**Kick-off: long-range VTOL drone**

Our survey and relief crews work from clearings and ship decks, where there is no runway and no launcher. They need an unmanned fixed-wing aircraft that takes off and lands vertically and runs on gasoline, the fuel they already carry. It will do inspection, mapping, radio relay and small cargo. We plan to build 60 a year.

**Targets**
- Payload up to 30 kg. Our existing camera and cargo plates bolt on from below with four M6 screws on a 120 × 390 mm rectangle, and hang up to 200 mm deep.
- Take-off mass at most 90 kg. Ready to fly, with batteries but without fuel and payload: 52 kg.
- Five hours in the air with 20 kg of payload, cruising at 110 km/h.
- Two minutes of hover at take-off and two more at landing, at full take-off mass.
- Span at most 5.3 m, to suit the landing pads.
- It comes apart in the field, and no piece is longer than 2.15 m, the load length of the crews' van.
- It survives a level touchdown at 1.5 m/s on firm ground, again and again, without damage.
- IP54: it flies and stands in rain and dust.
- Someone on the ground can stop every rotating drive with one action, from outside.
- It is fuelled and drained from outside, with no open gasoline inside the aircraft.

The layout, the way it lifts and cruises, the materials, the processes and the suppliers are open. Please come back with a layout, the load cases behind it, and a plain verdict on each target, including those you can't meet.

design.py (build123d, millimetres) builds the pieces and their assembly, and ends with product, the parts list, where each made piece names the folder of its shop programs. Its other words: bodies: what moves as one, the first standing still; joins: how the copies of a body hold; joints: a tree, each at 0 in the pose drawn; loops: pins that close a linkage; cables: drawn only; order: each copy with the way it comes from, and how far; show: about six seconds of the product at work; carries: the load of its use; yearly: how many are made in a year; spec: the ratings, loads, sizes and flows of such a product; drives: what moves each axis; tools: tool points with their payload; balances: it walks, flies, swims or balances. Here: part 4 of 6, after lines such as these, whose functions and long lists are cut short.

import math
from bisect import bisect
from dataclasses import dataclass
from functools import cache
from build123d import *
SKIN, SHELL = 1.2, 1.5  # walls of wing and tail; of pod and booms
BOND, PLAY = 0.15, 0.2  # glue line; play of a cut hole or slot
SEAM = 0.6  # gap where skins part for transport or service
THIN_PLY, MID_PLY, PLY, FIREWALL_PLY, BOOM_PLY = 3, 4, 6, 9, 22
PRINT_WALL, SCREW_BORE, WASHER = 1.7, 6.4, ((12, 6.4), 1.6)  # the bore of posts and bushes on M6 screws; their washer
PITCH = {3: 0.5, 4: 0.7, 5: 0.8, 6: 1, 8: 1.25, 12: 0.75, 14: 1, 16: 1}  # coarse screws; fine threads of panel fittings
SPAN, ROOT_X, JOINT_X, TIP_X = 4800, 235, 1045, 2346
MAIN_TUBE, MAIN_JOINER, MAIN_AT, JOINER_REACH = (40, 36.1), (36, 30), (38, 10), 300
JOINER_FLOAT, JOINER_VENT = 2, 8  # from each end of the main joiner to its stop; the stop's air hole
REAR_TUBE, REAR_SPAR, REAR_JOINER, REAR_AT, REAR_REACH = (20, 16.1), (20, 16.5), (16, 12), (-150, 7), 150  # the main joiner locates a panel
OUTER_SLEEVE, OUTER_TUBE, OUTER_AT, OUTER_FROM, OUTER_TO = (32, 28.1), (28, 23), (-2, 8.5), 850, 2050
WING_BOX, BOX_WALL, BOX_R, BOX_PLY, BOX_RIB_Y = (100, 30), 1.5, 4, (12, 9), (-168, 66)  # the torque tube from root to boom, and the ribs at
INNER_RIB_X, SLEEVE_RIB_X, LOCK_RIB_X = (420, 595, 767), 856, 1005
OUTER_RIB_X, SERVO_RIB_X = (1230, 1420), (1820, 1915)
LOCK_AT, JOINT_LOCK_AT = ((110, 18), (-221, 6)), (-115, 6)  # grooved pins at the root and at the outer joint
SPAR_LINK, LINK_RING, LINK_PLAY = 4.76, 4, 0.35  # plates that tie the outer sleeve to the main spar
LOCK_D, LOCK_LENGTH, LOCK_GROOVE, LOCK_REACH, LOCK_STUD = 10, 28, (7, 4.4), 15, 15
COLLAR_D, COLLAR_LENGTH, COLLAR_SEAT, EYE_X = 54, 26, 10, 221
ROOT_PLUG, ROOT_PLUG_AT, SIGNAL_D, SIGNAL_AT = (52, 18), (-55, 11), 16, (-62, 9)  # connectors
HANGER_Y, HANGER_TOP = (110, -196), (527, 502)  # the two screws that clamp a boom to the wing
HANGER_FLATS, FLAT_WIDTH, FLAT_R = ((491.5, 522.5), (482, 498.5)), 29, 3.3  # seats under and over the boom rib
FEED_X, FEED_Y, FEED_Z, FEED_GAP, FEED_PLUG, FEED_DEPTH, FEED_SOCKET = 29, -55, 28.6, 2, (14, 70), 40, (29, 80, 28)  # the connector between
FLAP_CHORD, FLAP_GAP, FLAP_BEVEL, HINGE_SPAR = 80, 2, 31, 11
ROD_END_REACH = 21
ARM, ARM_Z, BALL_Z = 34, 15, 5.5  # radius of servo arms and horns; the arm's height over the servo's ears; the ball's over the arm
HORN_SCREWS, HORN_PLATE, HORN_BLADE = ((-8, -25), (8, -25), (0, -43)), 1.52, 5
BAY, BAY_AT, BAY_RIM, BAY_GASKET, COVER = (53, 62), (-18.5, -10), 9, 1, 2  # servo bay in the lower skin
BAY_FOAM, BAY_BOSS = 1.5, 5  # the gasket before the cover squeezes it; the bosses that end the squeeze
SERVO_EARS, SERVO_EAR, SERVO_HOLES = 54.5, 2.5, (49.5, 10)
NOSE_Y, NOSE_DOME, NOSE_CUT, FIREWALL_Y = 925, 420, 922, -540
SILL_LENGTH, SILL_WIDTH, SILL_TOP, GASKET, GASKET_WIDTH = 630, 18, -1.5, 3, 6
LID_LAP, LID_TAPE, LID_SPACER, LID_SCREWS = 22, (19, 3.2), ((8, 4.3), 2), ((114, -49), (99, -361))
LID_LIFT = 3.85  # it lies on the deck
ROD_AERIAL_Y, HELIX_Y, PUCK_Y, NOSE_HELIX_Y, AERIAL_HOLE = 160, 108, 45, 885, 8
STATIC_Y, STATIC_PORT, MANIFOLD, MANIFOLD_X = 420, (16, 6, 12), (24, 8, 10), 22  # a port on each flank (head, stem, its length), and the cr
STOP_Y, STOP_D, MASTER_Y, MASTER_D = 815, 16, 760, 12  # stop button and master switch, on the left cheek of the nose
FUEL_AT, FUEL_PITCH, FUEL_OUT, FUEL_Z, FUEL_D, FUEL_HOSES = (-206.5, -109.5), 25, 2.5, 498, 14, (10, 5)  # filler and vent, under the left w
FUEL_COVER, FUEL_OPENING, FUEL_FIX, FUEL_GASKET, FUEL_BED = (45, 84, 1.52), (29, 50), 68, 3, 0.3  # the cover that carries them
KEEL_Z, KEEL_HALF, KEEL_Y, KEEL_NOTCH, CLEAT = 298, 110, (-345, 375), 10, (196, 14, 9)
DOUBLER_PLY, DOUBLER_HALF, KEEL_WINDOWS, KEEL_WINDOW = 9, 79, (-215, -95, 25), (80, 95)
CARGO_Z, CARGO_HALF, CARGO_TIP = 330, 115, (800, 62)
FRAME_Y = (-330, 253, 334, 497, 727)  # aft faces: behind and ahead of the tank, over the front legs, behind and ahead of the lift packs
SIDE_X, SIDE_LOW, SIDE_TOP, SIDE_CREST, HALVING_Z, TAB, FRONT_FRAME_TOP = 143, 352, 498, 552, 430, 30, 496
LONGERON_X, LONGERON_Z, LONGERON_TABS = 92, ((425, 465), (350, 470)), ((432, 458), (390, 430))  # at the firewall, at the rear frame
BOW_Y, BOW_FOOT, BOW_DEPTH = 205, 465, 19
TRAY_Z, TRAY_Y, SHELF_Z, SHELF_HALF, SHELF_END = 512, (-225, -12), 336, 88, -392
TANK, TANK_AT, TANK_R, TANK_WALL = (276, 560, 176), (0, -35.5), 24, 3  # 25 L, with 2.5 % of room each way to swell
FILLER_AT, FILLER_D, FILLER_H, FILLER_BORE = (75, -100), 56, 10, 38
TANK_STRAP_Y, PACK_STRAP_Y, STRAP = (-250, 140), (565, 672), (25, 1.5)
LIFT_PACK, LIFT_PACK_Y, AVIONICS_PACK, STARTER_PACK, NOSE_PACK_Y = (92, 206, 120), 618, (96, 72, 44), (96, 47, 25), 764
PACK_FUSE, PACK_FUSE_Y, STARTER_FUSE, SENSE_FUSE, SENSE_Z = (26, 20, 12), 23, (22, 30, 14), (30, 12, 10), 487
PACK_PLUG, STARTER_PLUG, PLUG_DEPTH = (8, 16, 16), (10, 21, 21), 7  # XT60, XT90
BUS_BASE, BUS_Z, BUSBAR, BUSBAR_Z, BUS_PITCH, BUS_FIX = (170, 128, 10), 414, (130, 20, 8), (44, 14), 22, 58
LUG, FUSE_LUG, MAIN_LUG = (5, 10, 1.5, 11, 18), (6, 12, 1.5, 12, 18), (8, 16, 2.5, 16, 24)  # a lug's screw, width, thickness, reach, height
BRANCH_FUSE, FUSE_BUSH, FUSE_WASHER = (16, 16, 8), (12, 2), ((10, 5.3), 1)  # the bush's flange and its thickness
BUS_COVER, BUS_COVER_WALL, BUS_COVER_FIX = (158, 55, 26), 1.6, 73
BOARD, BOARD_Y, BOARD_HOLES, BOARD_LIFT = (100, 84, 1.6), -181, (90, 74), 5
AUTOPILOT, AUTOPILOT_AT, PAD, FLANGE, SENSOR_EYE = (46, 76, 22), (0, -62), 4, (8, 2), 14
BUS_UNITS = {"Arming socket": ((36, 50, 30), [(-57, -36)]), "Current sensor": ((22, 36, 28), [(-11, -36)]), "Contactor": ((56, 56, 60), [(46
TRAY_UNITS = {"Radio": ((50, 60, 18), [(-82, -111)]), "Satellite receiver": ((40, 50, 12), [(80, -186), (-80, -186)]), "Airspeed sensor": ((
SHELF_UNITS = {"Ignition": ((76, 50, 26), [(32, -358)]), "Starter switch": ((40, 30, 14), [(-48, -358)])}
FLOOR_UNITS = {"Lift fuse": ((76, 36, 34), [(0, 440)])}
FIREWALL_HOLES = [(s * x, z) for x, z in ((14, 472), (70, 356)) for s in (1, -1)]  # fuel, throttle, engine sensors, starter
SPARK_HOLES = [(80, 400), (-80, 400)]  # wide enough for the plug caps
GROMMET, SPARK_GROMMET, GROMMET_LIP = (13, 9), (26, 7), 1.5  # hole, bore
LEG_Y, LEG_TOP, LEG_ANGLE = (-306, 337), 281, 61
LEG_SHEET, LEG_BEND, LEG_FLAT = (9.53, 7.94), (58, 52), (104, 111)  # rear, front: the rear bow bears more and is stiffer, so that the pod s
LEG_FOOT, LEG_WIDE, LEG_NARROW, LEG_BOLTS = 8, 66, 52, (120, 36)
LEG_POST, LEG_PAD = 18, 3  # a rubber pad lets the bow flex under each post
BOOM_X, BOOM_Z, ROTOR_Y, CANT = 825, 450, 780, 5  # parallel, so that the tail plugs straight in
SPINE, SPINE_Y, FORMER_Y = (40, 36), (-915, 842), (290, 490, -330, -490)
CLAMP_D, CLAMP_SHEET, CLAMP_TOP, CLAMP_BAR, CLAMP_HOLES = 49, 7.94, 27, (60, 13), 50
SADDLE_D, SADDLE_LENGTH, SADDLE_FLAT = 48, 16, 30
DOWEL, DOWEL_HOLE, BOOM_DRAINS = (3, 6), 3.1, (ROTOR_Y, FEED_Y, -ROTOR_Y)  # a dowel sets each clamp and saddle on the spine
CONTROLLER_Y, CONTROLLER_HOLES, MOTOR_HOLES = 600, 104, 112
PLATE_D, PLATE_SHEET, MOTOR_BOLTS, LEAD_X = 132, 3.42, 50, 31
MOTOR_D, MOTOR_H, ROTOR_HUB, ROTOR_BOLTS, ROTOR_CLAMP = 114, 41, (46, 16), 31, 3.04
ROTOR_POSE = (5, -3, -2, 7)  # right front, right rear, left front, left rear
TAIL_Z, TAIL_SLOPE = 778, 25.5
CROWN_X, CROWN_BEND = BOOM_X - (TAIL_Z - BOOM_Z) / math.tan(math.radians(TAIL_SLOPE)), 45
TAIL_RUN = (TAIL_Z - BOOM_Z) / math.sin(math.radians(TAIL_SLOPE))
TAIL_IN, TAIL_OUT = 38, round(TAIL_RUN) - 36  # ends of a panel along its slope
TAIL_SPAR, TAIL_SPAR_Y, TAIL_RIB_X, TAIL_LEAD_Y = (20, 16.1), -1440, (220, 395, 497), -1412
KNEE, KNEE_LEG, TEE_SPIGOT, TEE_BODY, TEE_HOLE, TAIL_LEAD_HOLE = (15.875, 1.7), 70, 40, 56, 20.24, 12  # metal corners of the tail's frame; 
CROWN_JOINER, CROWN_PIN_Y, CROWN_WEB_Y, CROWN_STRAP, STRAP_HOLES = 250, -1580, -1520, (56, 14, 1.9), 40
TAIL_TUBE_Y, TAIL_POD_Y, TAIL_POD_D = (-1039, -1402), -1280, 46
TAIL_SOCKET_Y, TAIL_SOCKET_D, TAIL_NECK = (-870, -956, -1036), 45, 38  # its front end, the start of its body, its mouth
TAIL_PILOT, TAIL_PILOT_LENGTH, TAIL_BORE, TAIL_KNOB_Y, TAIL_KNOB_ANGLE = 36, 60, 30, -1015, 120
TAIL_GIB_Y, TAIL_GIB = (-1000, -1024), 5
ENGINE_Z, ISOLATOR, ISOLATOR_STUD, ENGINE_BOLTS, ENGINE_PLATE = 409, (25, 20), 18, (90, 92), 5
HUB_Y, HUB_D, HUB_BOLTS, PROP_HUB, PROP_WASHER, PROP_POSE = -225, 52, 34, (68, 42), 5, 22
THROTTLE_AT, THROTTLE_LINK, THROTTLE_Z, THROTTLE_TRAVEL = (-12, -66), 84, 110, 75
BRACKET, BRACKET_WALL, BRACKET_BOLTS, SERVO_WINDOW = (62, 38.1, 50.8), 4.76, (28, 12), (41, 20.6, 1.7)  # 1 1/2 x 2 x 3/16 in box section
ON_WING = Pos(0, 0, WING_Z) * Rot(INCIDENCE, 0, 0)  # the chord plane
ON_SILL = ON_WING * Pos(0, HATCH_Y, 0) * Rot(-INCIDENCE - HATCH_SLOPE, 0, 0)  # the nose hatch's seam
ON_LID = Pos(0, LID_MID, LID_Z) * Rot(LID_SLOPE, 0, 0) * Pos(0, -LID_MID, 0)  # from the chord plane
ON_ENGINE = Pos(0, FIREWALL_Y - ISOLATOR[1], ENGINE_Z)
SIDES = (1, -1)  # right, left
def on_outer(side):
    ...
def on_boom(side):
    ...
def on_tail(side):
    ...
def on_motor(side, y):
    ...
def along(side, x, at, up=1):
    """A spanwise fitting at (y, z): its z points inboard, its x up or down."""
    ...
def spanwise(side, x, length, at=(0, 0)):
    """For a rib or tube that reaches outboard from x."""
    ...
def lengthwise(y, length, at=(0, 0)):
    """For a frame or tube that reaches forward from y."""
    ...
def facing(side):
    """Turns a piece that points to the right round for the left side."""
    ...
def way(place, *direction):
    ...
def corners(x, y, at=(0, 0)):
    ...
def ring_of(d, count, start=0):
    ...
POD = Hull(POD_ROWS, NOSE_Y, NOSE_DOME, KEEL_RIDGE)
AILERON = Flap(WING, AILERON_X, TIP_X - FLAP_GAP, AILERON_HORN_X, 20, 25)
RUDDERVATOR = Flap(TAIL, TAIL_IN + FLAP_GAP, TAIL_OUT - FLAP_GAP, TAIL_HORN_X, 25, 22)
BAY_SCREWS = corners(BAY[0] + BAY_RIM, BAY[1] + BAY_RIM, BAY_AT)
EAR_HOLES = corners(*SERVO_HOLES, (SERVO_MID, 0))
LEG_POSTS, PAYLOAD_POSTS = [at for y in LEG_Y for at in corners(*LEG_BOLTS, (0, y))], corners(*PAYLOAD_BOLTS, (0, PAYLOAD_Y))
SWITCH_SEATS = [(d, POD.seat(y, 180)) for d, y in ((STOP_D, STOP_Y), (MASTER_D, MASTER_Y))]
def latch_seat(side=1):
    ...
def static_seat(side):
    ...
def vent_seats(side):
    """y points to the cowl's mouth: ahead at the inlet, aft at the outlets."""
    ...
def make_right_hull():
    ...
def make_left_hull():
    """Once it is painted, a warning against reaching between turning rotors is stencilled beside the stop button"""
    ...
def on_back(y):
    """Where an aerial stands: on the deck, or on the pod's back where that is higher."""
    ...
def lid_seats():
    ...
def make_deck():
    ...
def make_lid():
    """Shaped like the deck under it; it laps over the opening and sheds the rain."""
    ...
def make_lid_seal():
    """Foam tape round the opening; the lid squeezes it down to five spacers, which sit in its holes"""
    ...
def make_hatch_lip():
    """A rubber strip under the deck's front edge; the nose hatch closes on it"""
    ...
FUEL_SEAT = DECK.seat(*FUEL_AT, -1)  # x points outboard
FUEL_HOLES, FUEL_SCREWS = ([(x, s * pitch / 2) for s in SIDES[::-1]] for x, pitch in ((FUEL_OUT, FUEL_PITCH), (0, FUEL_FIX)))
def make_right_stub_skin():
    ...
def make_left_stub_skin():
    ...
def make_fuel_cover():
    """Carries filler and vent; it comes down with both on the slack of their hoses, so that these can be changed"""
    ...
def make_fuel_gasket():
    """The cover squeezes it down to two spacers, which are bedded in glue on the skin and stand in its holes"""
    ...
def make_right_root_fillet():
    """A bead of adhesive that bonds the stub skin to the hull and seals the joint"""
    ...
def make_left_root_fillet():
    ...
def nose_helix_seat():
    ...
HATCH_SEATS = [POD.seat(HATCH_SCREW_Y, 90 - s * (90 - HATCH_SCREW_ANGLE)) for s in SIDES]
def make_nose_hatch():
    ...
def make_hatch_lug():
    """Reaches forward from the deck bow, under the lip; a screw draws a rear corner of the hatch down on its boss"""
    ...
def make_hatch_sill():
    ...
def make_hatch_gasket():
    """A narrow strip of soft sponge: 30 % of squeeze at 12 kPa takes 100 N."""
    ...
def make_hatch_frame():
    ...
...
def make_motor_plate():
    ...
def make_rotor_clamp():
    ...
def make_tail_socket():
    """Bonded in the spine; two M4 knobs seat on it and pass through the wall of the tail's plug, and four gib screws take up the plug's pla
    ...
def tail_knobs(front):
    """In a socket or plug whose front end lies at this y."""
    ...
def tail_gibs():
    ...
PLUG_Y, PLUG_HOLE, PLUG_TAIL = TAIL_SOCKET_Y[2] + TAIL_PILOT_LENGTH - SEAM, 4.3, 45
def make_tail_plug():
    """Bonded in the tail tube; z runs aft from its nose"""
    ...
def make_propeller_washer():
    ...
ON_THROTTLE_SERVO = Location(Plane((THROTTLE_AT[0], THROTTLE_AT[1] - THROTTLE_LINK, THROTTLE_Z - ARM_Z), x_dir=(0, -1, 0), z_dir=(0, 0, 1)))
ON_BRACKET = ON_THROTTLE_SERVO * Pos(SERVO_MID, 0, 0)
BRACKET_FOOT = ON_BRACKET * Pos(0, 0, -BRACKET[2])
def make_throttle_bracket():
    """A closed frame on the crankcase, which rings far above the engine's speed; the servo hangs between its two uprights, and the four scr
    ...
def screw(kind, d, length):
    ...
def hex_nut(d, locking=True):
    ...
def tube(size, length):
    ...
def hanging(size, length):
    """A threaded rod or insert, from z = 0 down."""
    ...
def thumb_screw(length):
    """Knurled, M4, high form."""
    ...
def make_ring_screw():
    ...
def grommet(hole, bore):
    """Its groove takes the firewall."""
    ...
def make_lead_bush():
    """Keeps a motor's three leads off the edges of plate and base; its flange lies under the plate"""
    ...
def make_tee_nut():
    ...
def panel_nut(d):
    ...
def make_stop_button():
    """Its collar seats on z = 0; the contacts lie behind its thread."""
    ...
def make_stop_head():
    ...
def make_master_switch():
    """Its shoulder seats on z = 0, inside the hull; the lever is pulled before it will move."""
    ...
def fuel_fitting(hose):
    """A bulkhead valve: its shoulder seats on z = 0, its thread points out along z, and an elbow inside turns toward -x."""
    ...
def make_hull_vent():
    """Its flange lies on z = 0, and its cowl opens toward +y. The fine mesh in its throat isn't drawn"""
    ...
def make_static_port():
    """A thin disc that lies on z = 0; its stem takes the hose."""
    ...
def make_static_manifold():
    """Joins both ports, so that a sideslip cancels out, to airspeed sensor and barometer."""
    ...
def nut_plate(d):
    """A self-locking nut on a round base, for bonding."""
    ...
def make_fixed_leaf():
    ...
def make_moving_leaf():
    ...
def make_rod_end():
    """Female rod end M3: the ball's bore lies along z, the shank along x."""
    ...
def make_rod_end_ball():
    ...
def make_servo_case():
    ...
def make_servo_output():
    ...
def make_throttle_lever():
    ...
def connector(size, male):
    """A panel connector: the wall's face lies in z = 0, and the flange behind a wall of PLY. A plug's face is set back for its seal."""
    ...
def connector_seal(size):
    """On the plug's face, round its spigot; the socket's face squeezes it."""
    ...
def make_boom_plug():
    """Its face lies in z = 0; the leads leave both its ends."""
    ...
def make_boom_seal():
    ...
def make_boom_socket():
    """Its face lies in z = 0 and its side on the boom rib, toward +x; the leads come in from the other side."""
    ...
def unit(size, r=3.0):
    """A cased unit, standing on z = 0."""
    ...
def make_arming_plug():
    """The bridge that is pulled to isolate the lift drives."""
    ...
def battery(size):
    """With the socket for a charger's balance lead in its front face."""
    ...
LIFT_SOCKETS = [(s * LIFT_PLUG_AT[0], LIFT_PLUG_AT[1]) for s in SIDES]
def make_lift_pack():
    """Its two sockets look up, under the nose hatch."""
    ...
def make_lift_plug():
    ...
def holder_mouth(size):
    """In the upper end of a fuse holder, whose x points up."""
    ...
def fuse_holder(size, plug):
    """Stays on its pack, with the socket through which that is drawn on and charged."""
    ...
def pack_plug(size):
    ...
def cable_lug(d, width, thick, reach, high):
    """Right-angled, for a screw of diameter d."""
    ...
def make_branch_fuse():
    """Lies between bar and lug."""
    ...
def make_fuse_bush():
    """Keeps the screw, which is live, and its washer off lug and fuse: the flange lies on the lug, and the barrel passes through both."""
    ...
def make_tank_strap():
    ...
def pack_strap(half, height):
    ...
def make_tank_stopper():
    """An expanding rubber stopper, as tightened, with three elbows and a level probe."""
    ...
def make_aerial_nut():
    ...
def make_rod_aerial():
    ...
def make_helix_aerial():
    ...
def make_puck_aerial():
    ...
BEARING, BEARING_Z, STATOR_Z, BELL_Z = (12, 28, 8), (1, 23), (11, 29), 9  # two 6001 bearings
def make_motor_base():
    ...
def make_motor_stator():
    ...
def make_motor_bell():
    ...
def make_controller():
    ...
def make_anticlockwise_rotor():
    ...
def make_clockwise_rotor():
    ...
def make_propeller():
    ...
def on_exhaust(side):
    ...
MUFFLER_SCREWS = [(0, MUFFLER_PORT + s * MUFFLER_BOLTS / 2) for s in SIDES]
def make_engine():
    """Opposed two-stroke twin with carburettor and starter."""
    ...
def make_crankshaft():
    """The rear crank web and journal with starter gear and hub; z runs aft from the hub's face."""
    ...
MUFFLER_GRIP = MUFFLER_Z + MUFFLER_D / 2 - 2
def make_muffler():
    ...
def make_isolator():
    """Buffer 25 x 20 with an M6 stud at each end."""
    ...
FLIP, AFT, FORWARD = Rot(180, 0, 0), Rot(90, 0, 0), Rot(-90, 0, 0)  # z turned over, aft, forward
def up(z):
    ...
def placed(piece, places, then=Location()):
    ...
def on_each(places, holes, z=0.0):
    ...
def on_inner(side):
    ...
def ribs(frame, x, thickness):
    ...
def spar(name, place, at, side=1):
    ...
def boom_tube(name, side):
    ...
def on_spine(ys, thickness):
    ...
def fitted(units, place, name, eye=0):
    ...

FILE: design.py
def spar_link(side, frame, x):
    """On a rib's face, turned so that its rings lie on main spar and outer sleeve."""
    main, sleeve = (Vector(seen_from(frame(1), owner, x + SPAR_LINK / 2, at)) for owner, at in ((ON_WING, MAIN_AT), (on_outer(1), OUTER_AT)))
    return frame(side) * spanwise(side, x, SPAR_LINK) * Pos(main) * Rot(0, 0, math.degrees(math.atan2((sleeve - main).Y, (sleeve - main).X)))


ON_TRAY, ON_SHELF, ON_CARGO, ON_CROWN = up(TRAY_Z + MID_PLY), up(SHELF_Z + PLY), up(CARGO_Z + PLY), up(TAIL_Z)
ON_BUS = Location(Plane((0, FRAME_Y[1] + PLY + BUS_BASE[2], BUS_Z), x_dir=(-1, 0, 0), z_dir=(0, 1, 0)))  # the face of the bus base
ON_FILLER = Pos(*FILLER_AT, KEEL_Z + PLY + TANK[2] + FILLER_H)
ON_PITOT = Pos(0, NOSE_CUT + BOND, POD.section(NOSE_CUT)[2]) * FORWARD
ON_HUB = ON_ENGINE * Pos(0, HUB_Y, 0) * AFT * Rot(0, 0, PROP_POSE)
ON_BOARD = ON_TRAY * Pos(0, BOARD_Y, BOARD_LIFT)
BAR_FACES = [ON_BUS * Pos(0, z, BUSBAR[2]) for z in BUSBAR_Z]  # plus, minus
BRANCH_FUSES = on_each(BAR_FACES[:1], [(x, 0) for x in TERMINALS])
LUGS = [fuse * up(BRANCH_FUSE[2]) for fuse in BRANCH_FUSES] + [BAR_FACES[1] * Pos(x, 0, 0) * Rot(0, 0, 180) for x in TERMINALS]
FUSE_BUSHES = [place * up(FUSE_LUG[2]) for place in LUGS[:4]]
ON_SENSE_FUSE = Pos(0, FRAME_Y[1] + PLY, SENSE_Z) * FORWARD
MAIN_LUGS = [BAR_FACES[0], BAR_FACES[1] * Rot(0, 0, 180)]
LIFT_PACKS = on_each([ON_CARGO], [(s * (LIFT_PACK[0] + 1) / 2, LIFT_PACK_Y) for s in SIDES])
LIFT_PLUGS = on_each(LIFT_PACKS, LIFT_SOCKETS, LIFT_PACK[2])
PACK_FUSES = [ON_CARGO * Pos(-AVIONICS_PACK[0] / 2, NOSE_PACK_Y - s * PACK_FUSE_Y, (k + 0.5) * AVIONICS_PACK[2]) * Rot(0, -90, 0) for k, s in enumerate(SIDES)]
ON_STARTER_FUSE = ON_CARGO * Pos(0, NOSE_PACK_Y - STARTER_PACK[1] / 2, 2 * AVIONICS_PACK[2] + STARTER_PACK[2] / 2) * AFT * Rot(0, 0, 90)
PACK_PLUGS, ON_STARTER_PLUG = [fuse * holder_mouth(PACK_FUSE) for fuse in PACK_FUSES], ON_STARTER_FUSE * holder_mouth(STARTER_FUSE)
ON_STOP, ON_MASTER = SWITCH_SEATS[0][1], SWITCH_SEATS[1][1] * up(-SHELL - 0.2)
ON_FUEL_COVER = ON_WING * FUEL_SEAT * up(LID_SPACER[1] + FUEL_BED)
FUEL_VALVES, FUEL_FIXINGS = on_each([ON_FUEL_COVER], FUEL_HOLES), on_each([ON_FUEL_COVER], FUEL_SCREWS)
VENTS, STATIC_PORTS, ON_MANIFOLD = [seat for s in SIDES for seat in vent_seats(s)], [static_seat(s) for s in SIDES], Pos(MANIFOLD_X, FRAME_Y[1] + PLY / 2, FRONT_FRAME_TOP)
CLEATS = [Pos(0, y, KEEL_Z + PLY) for y in (FRAME_Y[0] - CLEAT[1] / 2, FRAME_Y[1] + PLY + CLEAT[1] / 2)]
UNIT_BOARDS = {"Avionics tray-1": (ON_TRAY, TRAY_UNITS, MID_PLY), "Engine shelf-1": (ON_SHELF, SHELF_UNITS, PLY), "Cargo floor-1": (ON_CARGO, FLOOR_UNITS, PLY)}
UNIT_FIXINGS = [(board, at, thickness) for board, (place, units, thickness) in UNIT_BOARDS.items() for at in on_each([place], unit_screws(units))]
LID_SEATS, LATCH_SEATS = [ON_WING * seat for seat in lid_seats()], [latch_seat(s) for s in SIDES]
HATCH_LUGS = [seat * up(-SHELL - BOND) for seat in HATCH_SEATS]
NUT_PLATES = [seat * up(-SHELL - BOND) * FLIP for seat in LID_SEATS + LATCH_SEATS + on_each([ON_WING * FUEL_SEAT], FUEL_SCREWS)]
AERIALS = [on_back(y) for y in (ROD_AERIAL_Y, PUCK_Y, HELIX_Y)] + [nose_helix_seat()]
ISOLATORS = [Pos(x, FIREWALL_Y, z) * AFT for x, z in corners(*ENGINE_BOLTS, (0, ENGINE_Z))]
EXHAUSTS = [ON_ENGINE * on_exhaust(s) for s in SIDES]

COLLARS = [ON_WING * along(s, ROOT_X - PLY, MAIN_AT) for s in SIDES]
LOCKS = [place for s in SIDES for place in [*(ON_WING * along(s, ROOT_X, at) for at in LOCK_AT), on_outer(s) * along(s, INNER_SPAN[1], JOINT_LOCK_AT, -1)]]
LOCK_KNOBS = [lock * up(LOCK_REACH) * Rot(0, 90, 0) * up(LOCK_GROOVE[0] / 2 + 16) for lock in LOCKS]
NUT_SEATS = [lock * up(-SEAM - PLY) * FLIP for lock in LOCKS] + [isolator * up(ISOLATOR[1] + ENGINE_PLATE) for isolator in ISOLATORS]
ROOT_PLUGS = [ON_WING * along(s, ROOT_X, ROOT_PLUG_AT) for s in SIDES]
SIGNAL_PLUGS = [place for s in SIDES for place in (on_outer(s) * along(s, INNER_SPAN[1], SIGNAL_AT), on_boom(s) * Pos(0, PLUG_Y + SEAM, 0) * FORWARD)]
HANGERS = [[Pos(s * BOOM_X, y, 0) for s in SIDES] for y in HANGER_Y]
FEEDS = [on_boom(s) * facing(s) * Pos(-FEED_X, s * FEED_Y, FEED_Z) for s in SIDES]
FORMERS = (*FORMER_Y, *(FEED_Y + k * (FEED_PLUG[1] + MID_PLY) / 2 for k in SIDES))
DOWELS = [on_boom(s) * dowel for s in SIDES for dowel in dowels(s)]
TAIL_TEES = [on_tail(s) * Pos(s * TAIL_RUN, TAIL_TUBE_Y[1], 0) * AFT * facing(s) for s in SIDES]
TEE_GROMMETS = [tee * up(TEE_LEAD) * Rot(0, -90, 0) * up(TAIL_BORE / 2 - 2.5) for tee in TAIL_TEES]
TAIL_SOCKETS = [on_boom(s) * Pos(0, TAIL_SOCKET_Y[0], 0) * AFT for s in SIDES]
TAIL_KNOBS = [socket * knob for socket in TAIL_SOCKETS for knob in tail_knobs(TAIL_SOCKET_Y[0])]
TAIL_GIBS = [socket * gib * up(TAIL_PILOT / 2 - 0.03 + TAIL_GIB) for socket in TAIL_SOCKETS for gib in tail_gibs()]
STRAP_SCREWS = on_each([ON_CROWN * strap_seat()], [(s * STRAP_HOLES / 2, 0) for s in SIDES])

MOUNTS = [on_motor(s, k * ROTOR_Y) * up(CLAMP_TOP) for s in SIDES for k in SIDES]
MOTORS = [mount * up(PLATE_SHEET) for mount in MOUNTS]
LEAD_BUSHES = [mount * Pos(SIDES[k // 2] * LEAD_X, 0, 0) for k, mount in enumerate(MOUNTS)]
BELLS = [motor * Rot(0, 0, angle) for motor, angle in zip(MOTORS, ROTOR_POSE)]
CONTROLLERS = [on_boom(s) * Pos(0, k * CONTROLLER_Y, CLAMP_TOP) for s in SIDES for k in SIDES]
CLAMPS = [place * Pos(0, k * pitch / 2, -CLAMP_TOP) * facing(SIDES[n // 2]) * lengthwise(-CLAMP_SHEET / 2, CLAMP_SHEET)
          for places, pitch in ((MOUNTS, MOTOR_HOLES), (CONTROLLERS, CONTROLLER_HOLES)) for n, place in enumerate(places) for k in SIDES]

SURFACES = [(flap, frame(s), s) for flap, frame in ((AILERON, on_outer), (RUDDERVATOR, on_tail)) for s in SIDES]
FLAP_ROOTS, SPAR_ROOTS = ([frame * flap.at(flap.start - gap, s) for flap, frame, s in SURFACES] for gap in (0, FLAP_GAP))
HINGES = [frame * flap.at(x, s) for flap, frame, s in SURFACES for x in flap.hinges]
HORNS = [frame * flap.at(flap.horn_x, s) for flap, frame, s in SURFACES]
HORN_PLATES = [place * flap.on(0, 1) for place, (flap, _, _) in zip(HORNS, SURFACES)]
BAYS = [place * flap.bay for place, (flap, _, _) in zip(HORNS, SURFACES)]
BAY_RIMS = [frame * flap.in_bay(BAY_AT, s) for flap, frame, s in SURFACES]
SERVOS = [bay * servo_in_bay(s) for bay, (_, _, s) in zip(BAYS, SURFACES)] + [ON_ENGINE * ON_THROTTLE_SERVO]
# Five parallelograms: a frame on the driven axis with x toward the servo, the distance between the axes, the angle of both arms
LINKS = [(place * Location(Plane((0, 0, 0), x_dir=flap.servo, z_dir=(s, 0, 0))), flap.servo.length, -90 * s) for place, (flap, _, s) in zip(HORNS, SURFACES)]
LINKS += [(ON_ENGINE * Pos(*THROTTLE_AT, THROTTLE_Z) * Rot(0, 0, -90), THROTTLE_LINK, 90 - THROTTLE_TRAVEL / 2)]
ARMS = [link * Pos(length, 0, 0) * Rot(0, 0, angle) for link, length, angle in LINKS]
BALLS = [link * Pos(x, 0, BALL_Z) * Rot(0, 0, angle) * Pos(ARM, 0, 0) * Rot(0, 0, turn - angle) for link, length, angle in LINKS for x, turn in ((0, 0), (length, 180))]  # at the horn, at the servo
RODS = [ball * Pos(length / 2, 0, 0) * Rot(0, 90, 0) for ball, (_, length, _) in zip(BALLS[::2], LINKS)]


if __name__ == "__main__":
    assembly = Compound(children=[
        Location() * make_right_hull(),  # Right hull-1
        Location() * make_left_hull(),  # Left hull-1
        ON_WING * make_deck(),  # Deck-1
        ON_WING * make_lid_seal(),  # Lid seal-1
        ON_WING * up(LID_LIFT) * ON_LID * make_lid(),  # Lid-1
        *placed(tube(*LID_SPACER), LID_SEATS, up(0.05)),  # Lid spacer
        *placed(screw("ISO7380", 4, 12), LID_SEATS, up(LID_LIFT - 0.05)),  # Lid screw
        *placed(nut_plate(4), NUT_PLATES),  # Nut plate
        ON_WING * make_right_stub_skin(),  # Right stub skin-1
        ON_WING * make_left_stub_skin(),  # Left stub skin-1
        Location() * make_right_root_fillet(),  # Right root fillet-1
        Location() * make_left_root_fillet(),  # Left root fillet-1
        FUEL_VALVES[0] * fuel_fitting(FUEL_HOSES[0]),  # Fuel filler-1
        FUEL_VALVES[1] * fuel_fitting(FUEL_HOSES[1]),  # Tank vent-1
        *placed(panel_nut(FUEL_D), FUEL_VALVES, up(FUEL_COVER[2])),  # Fuel valve nut
        ON_FUEL_COVER * make_fuel_cover(),  # Fuel cover-1
        ON_FUEL_COVER * up(-FUEL_GASKET) * make_fuel_gasket(),  # Fuel gasket-1
        *placed(tube(*LID_SPACER), FUEL_FIXINGS, FLIP),  # Fuel cover spacer
        *placed(screw("ISO7380", 4, 12), FUEL_FIXINGS, up(FUEL_COVER[2])),  # Fuel cover screw
        *placed(make_hull_vent(), VENTS),  # Hull vent
        *placed(make_static_port(), STATIC_PORTS),  # Static port
        ON_MANIFOLD * make_static_manifold(),  # Static manifold-1
        ON_STOP * make_stop_button(),  # Stop button-1
        ON_STOP * make_stop_head(),  # Stop head-1
        ON_STOP * up(-SHELL - 0.3) * FLIP * panel_nut(STOP_D),  # Stop nut-1
        ON_MASTER * make_master_switch(),  # Master switch-1
        SWITCH_SEATS[1][1] * panel_nut(MASTER_D),  # Master switch nut-1
        ON_WING * make_hatch_lip(),  # Hatch lip-1
        ON_SILL * make_nose_hatch(),  # Nose hatch-1
        ON_SILL * up(SEAM) * make_hatch_frame(),  # Hatch frame-1
        ON_SILL * up(SILL_TOP) * make_hatch_gasket(),  # Hatch gasket-1
        ON_SILL * up(SILL_TOP - MID_PLY) * make_hatch_sill(),  # Hatch sill-1
        LATCH_SEATS[0] * make_right_latch(),  # Right latch-1
        LATCH_SEATS[1] * make_left_latch(),  # Left latch-1
        *placed(screw("ISO7380", 4, 10), LATCH_SEATS, up(3)),  # Latch screw
        *placed(make_hatch_lug(), HATCH_LUGS),  # Hatch lug
        *placed(hanging((5, 4), 6), HATCH_LUGS),  # Hatch insert
        *placed(screw("ISO7380", 4, 8), HATCH_SEATS),  # Hatch screw
        ON_PITOT * make_nose_cap(),  # Nose cap-1
        ON_PITOT * make_pitot(),  # Pitot-1
        AERIALS[0] * make_rod_aerial(),  # Rod aerial-1
        AERIALS[1] * make_puck_aerial(),  # Puck aerial-1
        *placed(make_helix_aerial(), AERIALS[2:]),  # Helix aerial
        *placed(make_aerial_nut(), AERIALS, up(-SHELL - 0.15) * FLIP),  # Aerial nut
        up(KEEL_Z) * make_keel_floor(),  # Keel floor-1
        up(KEEL_Z - DOUBLER_PLY) * make_keel_doubler(),  # Keel doubler-1
        *placed(make_tee_nut(), on_each([up(KEEL_Z)], LEG_POSTS + PAYLOAD_POSTS)),  # Tee nut
        *placed(make_keel_cleat(), CLEATS),  # Keel cleat
        up(CARGO_Z) * make_cargo_floor(),  # Cargo floor-1
        lengthwise(FIREWALL_Y, FIREWALL_PLY) * make_firewall(),  # Firewall-1
        *placed(grommet(*GROMMET), on_each([lengthwise(FIREWALL_Y, FIREWALL_PLY)], FIREWALL_HOLES)),  # Grommet
        *placed(grommet(*SPARK_GROMMET), on_each([lengthwise(FIREWALL_Y, FIREWALL_PLY)], SPARK_HOLES)),  # Split grommet
        *placed(make_longeron(), [spanwise(s, LONGERON_X, PLY) for s in SIDES]),  # Longeron
        lengthwise(FRAME_Y[0], PLY) * make_rear_frame(),  # Rear frame-1
        lengthwise(FRAME_Y[1], PLY) * make_front_frame(),  # Front frame-1
        Location() * make_rear_keel_seal(),  # Rear keel seal-1
        Location() * make_front_keel_seal(),  # Front keel seal-1
        lengthwise(FRAME_Y[2], PLY) * make_leg_frame(),  # Leg frame-1
        lengthwise(FRAME_Y[3], PLY) * make_bay_frame(),  # Bay frame-1
        lengthwise(FRAME_Y[4], PLY) * make_nose_frame(),  # Nose frame-1
        *placed(make_side_plate(), [spanwise(s, SIDE_X, PLY) for s in SIDES]),  # Side plate
        lengthwise(BOW_Y, PLY) * make_deck_bow(),  # Deck bow-1
        up(SHELF_Z) * make_engine_shelf(),  # Engine shelf-1
        up(TRAY_Z) * make_avionics_tray(),  # Avionics tray-1
        up(KEEL_Z + PLY) * make_tank(),  # Tank-1
        ON_FILLER * make_tank_stopper(),  # Tank stopper-1
        *placed(make_tank_strap(), [Pos(0, y, 0) for y in TANK_STRAP_Y]),  # Tank strap
        Pos(0, LEG_Y[0], 0) * make_rear_leg_bow(),  # Rear leg bow-1
        Pos(0, LEG_Y[1], 0) * make_leg_bow(),  # Leg bow-1
        *placed(make_leg_post(), on_each([up(LEG_TOP + LEG_PAD)], LEG_POSTS)),  # Leg post
        *placed(tube((LEG_POST, SCREW_BORE), LEG_PAD), on_each([up(LEG_TOP)], LEG_POSTS)),  # Leg pad
        *placed(screw("ISO4762", 6, 30), on_each([Pos(0, y, LEG_TOP - sheet) for y, sheet in zip(LEG_Y, LEG_SHEET)], corners(*LEG_BOLTS)), FLIP),  # Leg screw
        *placed(make_payload_post(), on_each([up(LEG_TOP)], PAYLOAD_POSTS)),  # Payload post
        *placed(screw("ISO7380", 6, 20), on_each([up(LEG_TOP)], PAYLOAD_POSTS), FLIP),  # Payload screw

        *placed(make_lift_pack(), LIFT_PACKS),  # Lift pack
        *placed(make_lift_plug(), LIFT_PLUGS),  # Lift plug
        *placed(pack_strap(LIFT_PACK[0] + 0.5, PLY + LIFT_PACK[2]), [Pos(0, y, CARGO_Z) for y in PACK_STRAP_Y]),  # Lift pack strap
        *placed(battery(AVIONICS_PACK), [ON_CARGO * Pos(0, NOSE_PACK_Y, z) for z in (0, AVIONICS_PACK[2])]),  # Avionics pack
        *placed(fuse_holder(PACK_FUSE, PACK_PLUG), PACK_FUSES),  # Pack fuse
        *placed(pack_plug(PACK_PLUG), PACK_PLUGS),  # Pack plug
        ON_CARGO * Pos(0, NOSE_PACK_Y, 2 * AVIONICS_PACK[2]) * battery(STARTER_PACK),  # Starter pack-1
        ON_STARTER_FUSE * fuse_holder(STARTER_FUSE, STARTER_PLUG),  # Starter fuse-1
        ON_STARTER_PLUG * pack_plug(STARTER_PLUG),  # Starter plug-1
        Pos(0, NOSE_PACK_Y, CARGO_Z) * pack_strap(AVIONICS_PACK[0] / 2, PLY + 2 * AVIONICS_PACK[2] + STARTER_PACK[2]),  # Avionics pack strap-1
        ON_BUS * up(-BUS_BASE[2]) * make_bus_base(),  # Bus base-1
        *placed(make_busbar(), on_each([ON_BUS], [(0, z) for z in BUSBAR_Z])),  # Busbar
        *placed(screw("TAPPING", 2.9, 16), on_each([ON_BUS], [(s * BUS_FIX, z) for z in BUSBAR_Z for s in SIDES], BUSBAR[2])),  # Busbar screw
        *placed(make_branch_fuse(), BRANCH_FUSES),  # Branch fuse
        *placed(cable_lug(*FUSE_LUG), LUGS[:4]),  # Fuse lug
        *placed(make_fuse_bush(), FUSE_BUSHES),  # Fuse bush
        *placed(tube(*FUSE_WASHER), FUSE_BUSHES, up(FUSE_BUSH[1])),  # Fuse washer
        *placed(screw("ISO7380", 5, 20), FUSE_BUSHES, up(FUSE_BUSH[1] + FUSE_WASHER[1])),  # Fuse screw
        *placed(cable_lug(*LUG), LUGS[4:]),  # Cable lug
        *placed(screw("ISO4762", 5, 8), LUGS[4:], up(LUG[2])),  # Terminal screw
        *placed(cable_lug(*MAIN_LUG), MAIN_LUGS),  # Main lug
        *placed(screw("ISO7380", 8, 10), MAIN_LUGS, up(MAIN_LUG[2])),  # Main lug screw
        ON_SENSE_FUSE * unit(SENSE_FUSE),  # Sense fuse-1
        ON_BUS * make_bus_cover(),  # Bus cover-1
        *placed(screw("TAPPING", 2.9, 32), on_each([ON_BUS], BUS_COVER_SCREWS, BUS_COVER[2])),  # Bus cover screw
        *fitted(BUS_UNITS, ON_BUS, "Arming socket"),  # Arming socket
        ON_BUS * Pos(*BUS_UNITS["Arming socket"][1][0], BUS_UNITS["Arming socket"][0][2]) * make_arming_plug(),  # Arming plug-1
        *fitted(BUS_UNITS, ON_BUS, "Current sensor", SENSOR_EYE),  # Current sensor
        *fitted(BUS_UNITS, ON_BUS, "Contactor"),  # Contactor
        *placed(screw("TAPPING", 2.9, 9.5), on_each([ON_BUS], unit_screws(BUS_UNITS), FLANGE[1])),  # Bus unit screw
        *fitted(TRAY_UNITS, ON_TRAY, "Radio"),  # Radio
        *fitted(TRAY_UNITS, ON_TRAY, "Satellite receiver"),  # Satellite receiver
        *fitted(TRAY_UNITS, ON_TRAY, "Airspeed sensor"),  # Airspeed sensor
        *fitted(SHELF_UNITS, ON_SHELF, "Ignition"),  # Ignition
        *fitted(SHELF_UNITS, ON_SHELF, "Starter switch"),  # Starter switch
        *fitted(FLOOR_UNITS, ON_CARGO, "Lift fuse"),  # Lift fuse
        *placed(screw("ISO4762", 3, 12), [at * up(FLANGE[1]) for _, at, _ in UNIT_FIXINGS]),  # Unit screw
        *placed(nut_plate(3), [at * up(-thickness) * FLIP for _, at, thickness in UNIT_FIXINGS]),  # Unit nut
        ON_TRAY * Pos(*AUTOPILOT_AT, 0) * make_damping_pad(),  # Damping pad-1
        ON_TRAY * Pos(*AUTOPILOT_AT, PAD) * unit(AUTOPILOT),  # Autopilot-1
        ON_BOARD * make_power_board(),  # Power board-1
        *placed(tube((6, 3.2), BOARD_LIFT), on_each([ON_BOARD], corners(*BOARD_HOLES), -BOARD_LIFT)),  # Board spacer
        *placed(screw("ISO4762", 3, 16), on_each([ON_BOARD], corners(*BOARD_HOLES), BOARD[2])),  # Board screw
        *placed(nut_plate(3), on_each([ON_BOARD], corners(*BOARD_HOLES), -BOARD_LIFT - MID_PLY), FLIP),  # Board nut

        *placed(make_isolator(), ISOLATORS),  # Isolator
        ON_ENGINE * make_engine(),  # Engine-1
        *placed(nut_plate(6), ISOLATORS, up(-FIREWALL_PLY) * FLIP),  # Firewall nut
        ON_HUB * make_crankshaft(),  # Crankshaft-1
        ON_HUB * up(PROP_HUB[1]) * FLIP * make_propeller(),  # Propeller-1

        ON_HUB * up(PROP_HUB[1]) * make_propeller_washer(),  # Propeller washer-1
        *placed(screw("ISO4762", 5, 55), on_each([ON_HUB], ring_of(HUB_BOLTS, 6), PROP_HUB[1] + PROP_WASHER)),  # Propeller screw
        *placed(make_muffler(), EXHAUSTS),  # Muffler
        *placed(screw("ISO4762", 5, 80), on_each(EXHAUSTS, MUFFLER_SCREWS, MUFFLER_GRIP)),  # Muffler screw
        ON_ENGINE * ON_BRACKET * make_throttle_bracket(),  # Throttle bracket-1
        *placed(screw("ISO4762", 4, 12), on_each([ON_ENGINE * BRACKET_FOOT], corners(*BRACKET_BOLTS), BRACKET_WALL)),  # Bracket screw
        LINKS[4][0] * Rot(0, 0, LINKS[4][2]) * make_throttle_lever(),  # Throttle lever-1

        spar("Main sleeve", ON_WING, MAIN_AT),  # Main sleeve-1
        spar("Rear sleeve", ON_WING, REAR_AT),  # Rear sleeve-1
        spar("Main joiner", ON_WING, MAIN_AT),  # Main joiner-1
        spar("Rear joiner", ON_WING, REAR_AT),  # Rear joiner-1
        *placed(make_joiner_collar(), COLLARS),  # Joiner collar
        *placed(make_ring_screw(), COLLARS, up(ROOT_X - PLY - EYE_X) * Rot(0, 90, 0) * up(MAIN_JOINER[0] / 2 + 20)),  # Ring screw
        *placed(make_stub_rib(), ribs(on_inner, ROOT_X - PLY, PLY)),  # Stub rib
        *placed(make_lock_socket(), LOCKS),  # Lock socket
        *placed(make_lock_pin(), LOCKS, up(-SEAM)),  # Lock pin
        *placed(thumb_screw(16), LOCK_KNOBS),  # Lock knob
        *placed(tube(*WASHER), NUT_SEATS),  # Washer
        *placed(hex_nut(6), NUT_SEATS, up(WASHER[1])),  # Lock nut
        *placed(connector(ROOT_PLUG, False), ROOT_PLUGS),  # Root socket
        *placed(connector(ROOT_PLUG, True), ROOT_PLUGS, up(-SEAM) * FLIP),  # Root plug
        *placed(connector_seal(ROOT_PLUG), ROOT_PLUGS, up(-SEAM) * FLIP),  # Root seal
        *placed(connector((SIGNAL_D,), False), SIGNAL_PLUGS),  # Signal socket
        *placed(connector((SIGNAL_D,), True), SIGNAL_PLUGS, up(-SEAM) * FLIP),  # Signal plug
        *placed(connector_seal((SIGNAL_D,)), SIGNAL_PLUGS, up(-SEAM) * FLIP),  # Signal seal

        ON_WING * make_right_inner_upper_skin(),  # Right inner upper skin-1
        ON_WING * make_left_inner_upper_skin(),  # Left inner upper skin-1
        ON_WING * make_right_inner_lower_skin(),  # Right inner lower skin-1
        ON_WING * make_left_inner_lower_skin(),  # Left inner lower skin-1
        ON_WING * make_right_inner_core(),  # Right inner core-1
        ON_WING * make_left_inner_core(),  # Left inner core-1
        ON_WING * make_right_joint_core(),  # Right joint core-1
        ON_WING * make_left_joint_core(),  # Left joint core-1
        *placed(make_wing_box(), [ON_WING * spanwise(s, BOX_SPAN[0], BOX_SPAN[1] - BOX_SPAN[0], ROOT_PLUG_AT) for s in SIDES]),  # Wing box
        *[spar("Joint conduit", ON_WING, SIGNAL_AT, s) for s in SIDES],  # Joint conduit
        *[spar("Main spar", ON_WING, MAIN_AT, s) for s in SIDES],  # Main spar
        *placed(make_joiner_stop(), [ON_WING * spanwise(s, ROOT_X + JOINER_REACH + JOINER_FLOAT, PLY, MAIN_AT) for s in SIDES]),  # Joiner stop
        *[spar("Rear spar", ON_WING, REAR_AT, s) for s in SIDES],  # Rear spar
        *[spar("Outer sleeve", on_outer(s), OUTER_AT, s) for s in SIDES],  # Outer sleeve
        *placed(make_root_rib(), ribs(on_inner, INNER_SPAN[0], PLY)),  # Root rib
        *placed(make_box_rib(), ribs(on_inner, BOX_SPAN[0], BOX_PLY[0])),  # Box rib
        *placed(make_first_inner_rib(), ribs(on_inner, INNER_RIB_X[0], THIN_PLY)),  # First inner rib
        *placed(make_second_inner_rib(), ribs(on_inner, INNER_RIB_X[1], THIN_PLY)),  # Second inner rib
        *placed(make_third_inner_rib(), ribs(on_inner, INNER_RIB_X[2], BOX_PLY[1])),  # Third inner rib
        *placed(make_boom_rib(), ribs(on_inner, BOOM_X - BOOM_PLY / 2, BOOM_PLY)),  # Boom rib
        *placed(make_sleeve_rib(), ribs(on_inner, SLEEVE_RIB_X, PLY)),  # Sleeve rib
        *placed(make_lock_rib(), ribs(on_inner, LOCK_RIB_X, THIN_PLY)),  # Lock rib
        *placed(make_joint_rib(), ribs(on_outer, INNER_SPAN[1] - PLY, PLY)),  # Joint rib
        *placed(make_spar_link(), [spar_link(s, *at) for s in SIDES for at in ((on_inner, SLEEVE_RIB_X + PLY), (on_outer, INNER_SPAN[1] - PLY - SPAR_LINK))]),  # Spar link
        *placed(make_front_hanger_bush(), HANGERS[0], up(HANGER_FLATS[0][1])),  # Front hanger bush
        *placed(make_rear_hanger_bush(), HANGERS[1], up(HANGER_FLATS[1][1])),  # Rear hanger bush
        *placed(make_front_hanger_seat(), HANGERS[0], up(BOOM_Z + SADDLE_D / 2)),  # Front hanger seat
        *placed(make_rear_hanger_seat(), HANGERS[1], up(BOOM_Z + SADDLE_D / 2)),  # Rear hanger seat
        *placed(screw("ISO7380", 6, 45), HANGERS[0], up(HANGER_TOP[0])),  # Front hanger screw
        *placed(screw("ISO7380", 6, 20), HANGERS[1], up(HANGER_TOP[1])),  # Rear hanger screw
        *placed(make_boom_socket(), FEEDS, up(FEED_GAP)),  # Boom socket

        on_outer(1) * make_right_outer_upper_skin(),  # Right outer upper skin-1
        on_outer(-1) * make_left_outer_upper_skin(),  # Left outer upper skin-1
        on_outer(1) * make_right_outer_lower_skin(),  # Right outer lower skin-1
        on_outer(-1) * make_left_outer_lower_skin(),  # Left outer lower skin-1
        on_outer(1) * make_right_outer_core(),  # Right outer core-1
        on_outer(-1) * make_left_outer_core(),  # Left outer core-1
        on_outer(1) * make_right_tip_core(),  # Right tip core-1
        on_outer(-1) * make_left_tip_core(),  # Left tip core-1
        *[spar("Aileron conduit", on_outer(s), SIGNAL_AT, s) for s in SIDES],  # Aileron conduit
        on_outer(1) * make_right_wing_tip(),  # Right wing tip-1
        on_outer(-1) * make_left_wing_tip(),  # Left wing tip-1
        *[spar("Outer spar", on_outer(s), OUTER_AT, s) for s in SIDES],  # Outer spar
        *placed(make_outer_root_rib(), ribs(on_outer, OUTER_SPAN[0], PLY)),  # Outer root rib
        *placed(make_first_outer_rib(), ribs(on_outer, OUTER_RIB_X[0], THIN_PLY)),  # First outer rib
        *placed(make_second_outer_rib(), ribs(on_outer, OUTER_RIB_X[1], THIN_PLY)),  # Second outer rib
        *placed(make_aileron_rib(), ribs(on_outer, AILERON_RIB_X, PLY)),  # Aileron rib
        *placed(make_inner_servo_rib(), ribs(on_outer, SERVO_RIB_X[0], THIN_PLY)),  # Inner servo rib
        *placed(make_outer_servo_rib(), ribs(on_outer, SERVO_RIB_X[1], THIN_PLY)),  # Outer servo rib
        *placed(make_end_rib(), ribs(on_outer, OUTER_TO, THIN_PLY)),  # End rib
        *placed(make_tip_rib(), ribs(on_outer, TIP_X - PLY, PLY)),  # Tip rib

        on_tail(1) * make_right_tail_upper_skin(),  # Right tail upper skin-1
        on_tail(-1) * make_left_tail_upper_skin(),  # Left tail upper skin-1
        on_tail(1) * make_right_tail_lower_skin(),  # Right tail lower skin-1
        on_tail(-1) * make_left_tail_lower_skin(),  # Left tail lower skin-1
        on_tail(1) * make_right_tail_core(),  # Right tail core-1
        on_tail(-1) * make_left_tail_core(),  # Left tail core-1
        on_tail(1) * make_right_low_tail_core(),  # Right low tail core-1
        on_tail(-1) * make_left_low_tail_core(),  # Left low tail core-1
        *[spar("Tail conduit", on_tail(s), TAIL_LEAD[1], s) for s in SIDES],  # Tail conduit
        *[spar("Tail spar", on_tail(s), (TAIL_SPAR_Y, 0), s) for s in SIDES],  # Tail spar
        *placed(make_top_tail_rib(), ribs(on_tail, TAIL_IN, MID_PLY)),  # Top tail rib
        *placed(make_first_tail_rib(), ribs(on_tail, TAIL_RIB_X[0], THIN_PLY)),  # First tail rib
        *placed(make_second_tail_rib(), ribs(on_tail, TAIL_RIB_X[1], THIN_PLY)),  # Second tail rib
        *placed(make_third_tail_rib(), ribs(on_tail, TAIL_RIB_X[2], THIN_PLY)),  # Third tail rib
        *placed(make_low_tail_rib(), ribs(on_tail, TAIL_OUT - MID_PLY, MID_PLY)),  # Low tail rib
        ON_CROWN * make_right_crown(),  # Right crown-1
        ON_CROWN * make_left_crown(),  # Left crown-1
        ON_CROWN * make_right_cuff(),  # Right cuff-1
        ON_CROWN * make_left_cuff(),  # Left cuff-1
        *placed(make_tail_knee(), [ON_CROWN * Pos(s * CROWN_X, TAIL_SPAR_Y, 0) * facing(s) for s in SIDES]),  # Tail knee
        spar("Crown joiner", ON_CROWN, (TAIL_SPAR_Y, 0)),  # Crown joiner-1
        ON_CROWN * spanwise(1, -20, 40, (CROWN_PIN_Y, 0)) * tube((6, 0), 40),  # Crown pin-1
        ON_CROWN * strap_seat() * make_crown_strap(),  # Crown strap-1
        *placed(hanging((5, 4), 6), STRAP_SCREWS),  # Strap insert
        *placed(screw("ISO7380", 4, 8), STRAP_SCREWS, up(CROWN_STRAP[2])),  # Strap screw
        on_tail(1) * make_right_tail_pod(),  # Right tail pod-1
        on_tail(-1) * make_left_tail_pod(),  # Left tail pod-1
        *placed(make_tail_ferrule(), [on_boom(s) * Pos(0, TAIL_POD_Y - FERRULE_LENGTH, 0) * FORWARD for s in SIDES]),  # Tail ferrule
        *[boom_tube("Tail tube", s) for s in SIDES],  # Tail tube
        *placed(make_tail_tee(), TAIL_TEES),  # Tail tee
        *placed(tube((TAIL_LEAD_HOLE, 8), 6), TEE_GROMMETS),  # Tee grommet
        *placed(make_tail_plug(), [on_boom(s) * Pos(0, PLUG_Y, 0) * AFT for s in SIDES]),  # Tail plug

        FLAP_ROOTS[0] * make_right_aileron(),  # Right aileron-1
        FLAP_ROOTS[1] * make_left_aileron(),  # Left aileron-1
        FLAP_ROOTS[2] * make_right_ruddervator(),  # Right ruddervator-1
        FLAP_ROOTS[3] * make_left_ruddervator(),  # Left ruddervator-1
        SPAR_ROOTS[0] * make_right_aileron_spar(),  # Right aileron spar-1
        SPAR_ROOTS[1] * make_left_aileron_spar(),  # Left aileron spar-1
        SPAR_ROOTS[2] * make_right_ruddervator_spar(),  # Right ruddervator spar-1
        SPAR_ROOTS[3] * make_left_ruddervator_spar(),  # Left ruddervator spar-1
        *placed(make_fixed_leaf(), HINGES, hinge_leg(0)),  # Fixed leaf
        *placed(make_moving_leaf(), HINGES, hinge_leg(1)),  # Moving leaf
        *placed(make_aileron_horn(), HORNS[:2], AILERON.on(0, -1)),  # Aileron horn
        *placed(make_ruddervator_horn(), HORNS[2:], RUDDERVATOR.on(0, -1)),  # Ruddervator horn
        *placed(make_horn_plate(), HORN_PLATES),  # Horn plate
        *placed(screw("TAPPING", 2.9, AILERON.screw), on_each(HORN_PLATES[:2], HORN_SCREWS, HORN_PLATE)),  # Aileron horn screw
        *placed(screw("TAPPING", 2.9, RUDDERVATOR.screw), on_each(HORN_PLATES[2:], HORN_SCREWS, HORN_PLATE)),  # Ruddervator horn screw
        *placed(make_right_servo_cover(), BAYS[::2]),  # Right servo cover
        *placed(make_left_servo_cover(), BAYS[1::2]),  # Left servo cover
        *placed(make_bay_gasket(), BAY_RIMS, up(-BAY_FOAM)),  # Bay gasket
        *placed(make_servo_frame(), BAY_RIMS, up(SKIN + 0.1)),  # Servo frame
        *placed(screw("TAPPING", 2.2, 9.5), [frame * flap.in_bay(at, s) for flap, frame, s in SURFACES for at in BAY_SCREWS], up(-BAY_GASKET - COVER) * FLIP),  # Cover screw
        *placed(make_servo_case(), SERVOS),  # Servo
        *placed(make_servo_output(), ARMS),  # Servo arm
        *placed(screw("TAPPING", 3.5, 9.5), on_each(SERVOS[:4], EAR_HOLES, SERVO_EAR)),  # Servo screw
        *placed(screw("ISO4762", 4, 10), on_each(SERVOS[4:], EAR_HOLES, SERVO_EAR)),  # Servo bolt
        *placed(make_rod_end(), BALLS),  # Rod end
        *placed(make_rod_end_ball(), BALLS),  # Rod end ball
        *placed(hanging((3, 0), 40), RODS[:4], up(20)),  # Push rod
        RODS[4] * up(30) * hanging((3, 0), 60),  # Throttle rod-1
        *placed(hex_nut(3, locking=False), BALLS, Pos(ROD_END_REACH, 0, 0) * Rot(0, 90, 0)),  # Jam nut
        *placed(screw("ISO4762", 3, 10), BALLS[1::2] + BALLS[8:9], up(3)),  # Arm screw
        *placed(screw("ISO4762", 3, 16), BALLS[:8:2], up(3)),  # Horn bolt
        *placed(hex_nut(3), BALLS[:8:2], up(-3 - HORN_BLADE) * FLIP),  # Horn nut

        *placed(make_upper_boom_shell(), map(on_boom, SIDES)),  # Upper boom shell
        *placed(make_lower_boom_shell(), map(on_boom, SIDES)),  # Lower boom shell
        *placed(make_spine(), map(on_boom, SIDES)),  # Spine
        *placed(make_boom_former(), on_spine(FORMERS, MID_PLY)),  # Boom former
        *placed(make_boom_plug(), FEEDS),  # Boom plug
        *placed(make_boom_seal(), FEEDS),  # Boom seal
        *placed(make_boom_saddle(), on_spine(HANGER_Y, SADDLE_LENGTH)),  # Boom saddle
        *placed(make_spine_clamp(), CLAMPS),  # Spine clamp
        *placed(tube((DOWEL[0], 0), DOWEL[1]), DOWELS, up(SPINE[1] / 2)),  # Spine dowel
        *placed(make_tail_socket(), TAIL_SOCKETS),  # Tail socket
        *placed(thumb_screw(8), TAIL_KNOBS, up(TAIL_SOCKET_D / 2)),  # Tail knob
        *placed(screw("ISO4762", 4, TAIL_GIB), TAIL_GIBS),  # Gib screw
        *placed(make_controller(), CONTROLLERS),  # Controller
        *placed(screw("ISO7380", 4, 10), on_each(CONTROLLERS, corners(CLAMP_HOLES, CONTROLLER_HOLES), 3)),  # Controller screw
        *placed(make_motor_plate(), MOUNTS),  # Motor plate
        *placed(make_lead_bush(), LEAD_BUSHES),  # Lead bush
        *placed(screw("ISO4762", 4, 10), on_each(MOTORS, corners(CLAMP_HOLES, MOTOR_HOLES))),  # Plate screw
        *placed(screw("ISO7380", 5, 10), on_each(MOUNTS, ring_of(MOTOR_BOLTS, 4, 45)), FLIP),  # Motor screw
        *placed(make_motor_base(), MOTORS),  # Motor base
        *placed(make_motor_stator(), MOTORS),  # Motor stator
        *placed(tube(BEARING[1::-1], BEARING[2]), [motor * up(z) for motor in MOTORS for z in BEARING_Z]),  # Motor bearing
        *placed(make_motor_bell(), BELLS),  # Motor bell
        *placed(make_anticlockwise_rotor(), BELLS[::3], up(MOTOR_H)),  # Anticlockwise rotor
        *placed(make_clockwise_rotor(), BELLS[1:3], up(MOTOR_H)),  # Clockwise rotor
        *placed(make_rotor_clamp(), BELLS, up(MOTOR_H + ROTOR_HUB[1])),  # Rotor clamp
        *placed(screw("ISO4762", 4, 25), on_each(BELLS, ring_of(ROTOR_BOLTS, 6), MOTOR_H + ROTOR_HUB[1] + ROTOR_CLAMP)),  # Rotor screw
    ])


# ---------------------------------------------------------------- product: names

X, Y, Z = Vector(1, 0, 0), Vector(0, 1, 0), Vector(0, 0, 1)
HANDS = {1: "Right", -1: "Left"}
AXES = ["right aileron", "left aileron", "right ruddervator", "left ruddervator", "throttle"]
ROTORS = ["right front rotor", "right rear rotor", "left front rotor", "left rear rotor"]
BLADES = ["Anticlockwise rotor-1", "Clockwise rotor-1", "Clockwise rotor-2", "Anticlockwise rotor-2"]
INNER_RIBS = ["Root rib", "First inner rib", "Second inner rib", "Third inner rib", "Boom rib", "Sleeve rib", "Joint rib", "Lock rib", "Box rib"]
OUTER_RIBS = ["Outer root rib", "First outer rib", "Second outer rib", "Aileron rib", "Inner servo rib", "Outer servo rib", "End rib", "Tip rib"]
TAIL_RIBS = ["Top tail rib", "First tail rib", "Second tail rib", "Third tail rib", "Low tail rib"]
FRAMES = ["Firewall", "Rear frame", "Front frame", "Leg frame", "Bay frame", "Nose frame"]


def xyz(vector):
    return [round(v, 4) for v in vector]


def axis(place):
    return way(place, 0, 0, 1)


def copies(name, count, batch=0):
    """The copies of a piece in one batch of so many: a side, a rotor, a linkage."""
    return [f"{name}-{batch * count + k + 1}" for k in range(count)]


def copy(name, batch=0):
    return f"{name}-{batch + 1}"


def handed(*names):
    return [f"{hand} {name}" for name in names for hand in HANDS.values()]


def made(material, finish, *names):
    return {name: {"folder": name.lower().replace(" ", "_"), "material": material, "finish": finish} for name in names}


def standard(size, finish, *names):
    return {name: {"bought": size, "finish": finish} for name in names}


def bought(text, material, finish, grams, *threads):
    return {"bought": text, "material": material, "finish": finish, "grams": grams} | ({"threads": list(threads)} if threads else {})


def tapped(d, start, depth, down=-Z):
    return {"male": False, "d": d, "pitch": PITCH[d], "from": xyz(start), "to": xyz(Vector(start) + down * depth)}


def stud(d, length):
    return tapped(d, (0, 0, 0), length) | {"male": True}


MOTOR = "brushless outrunner motor 114 x 41, 65 rpm/V, 24S, 8 kW, with two 6001 bearings"
ENGINE = "two-cylinder two-stroke petrol engine 130 cc, 9 kW, with carburettor (its throttle sprung shut), Hall sensor, head temperature sensor and electric starter"
SERVO, ROD_END, HINGE = "sealed digital servo 7.4 V, 3.2 N m, steel gears 300:1, with 34 mm arm", "steel ball link M3, female", "nylon hinge point 4.5 with steel pin and barbed legs, cut to length"
ARMING, STOP = "anti-spark arming plug with socket, 120 V, 500 A", "emergency stop button 16 mm, 30 mm head, twist release, 2 NC, 5 A, IP65"
# A flight pack's protection guards its charging and warns, but never cuts the load in the air; the fuse at each pack takes a short
LIFT_BATTERY = "lithium-polymer battery 12S 44.4 V, 22 Ah, 25 C, with protection, thermistor, balance socket and two keyed 500 A sockets with their plugs"
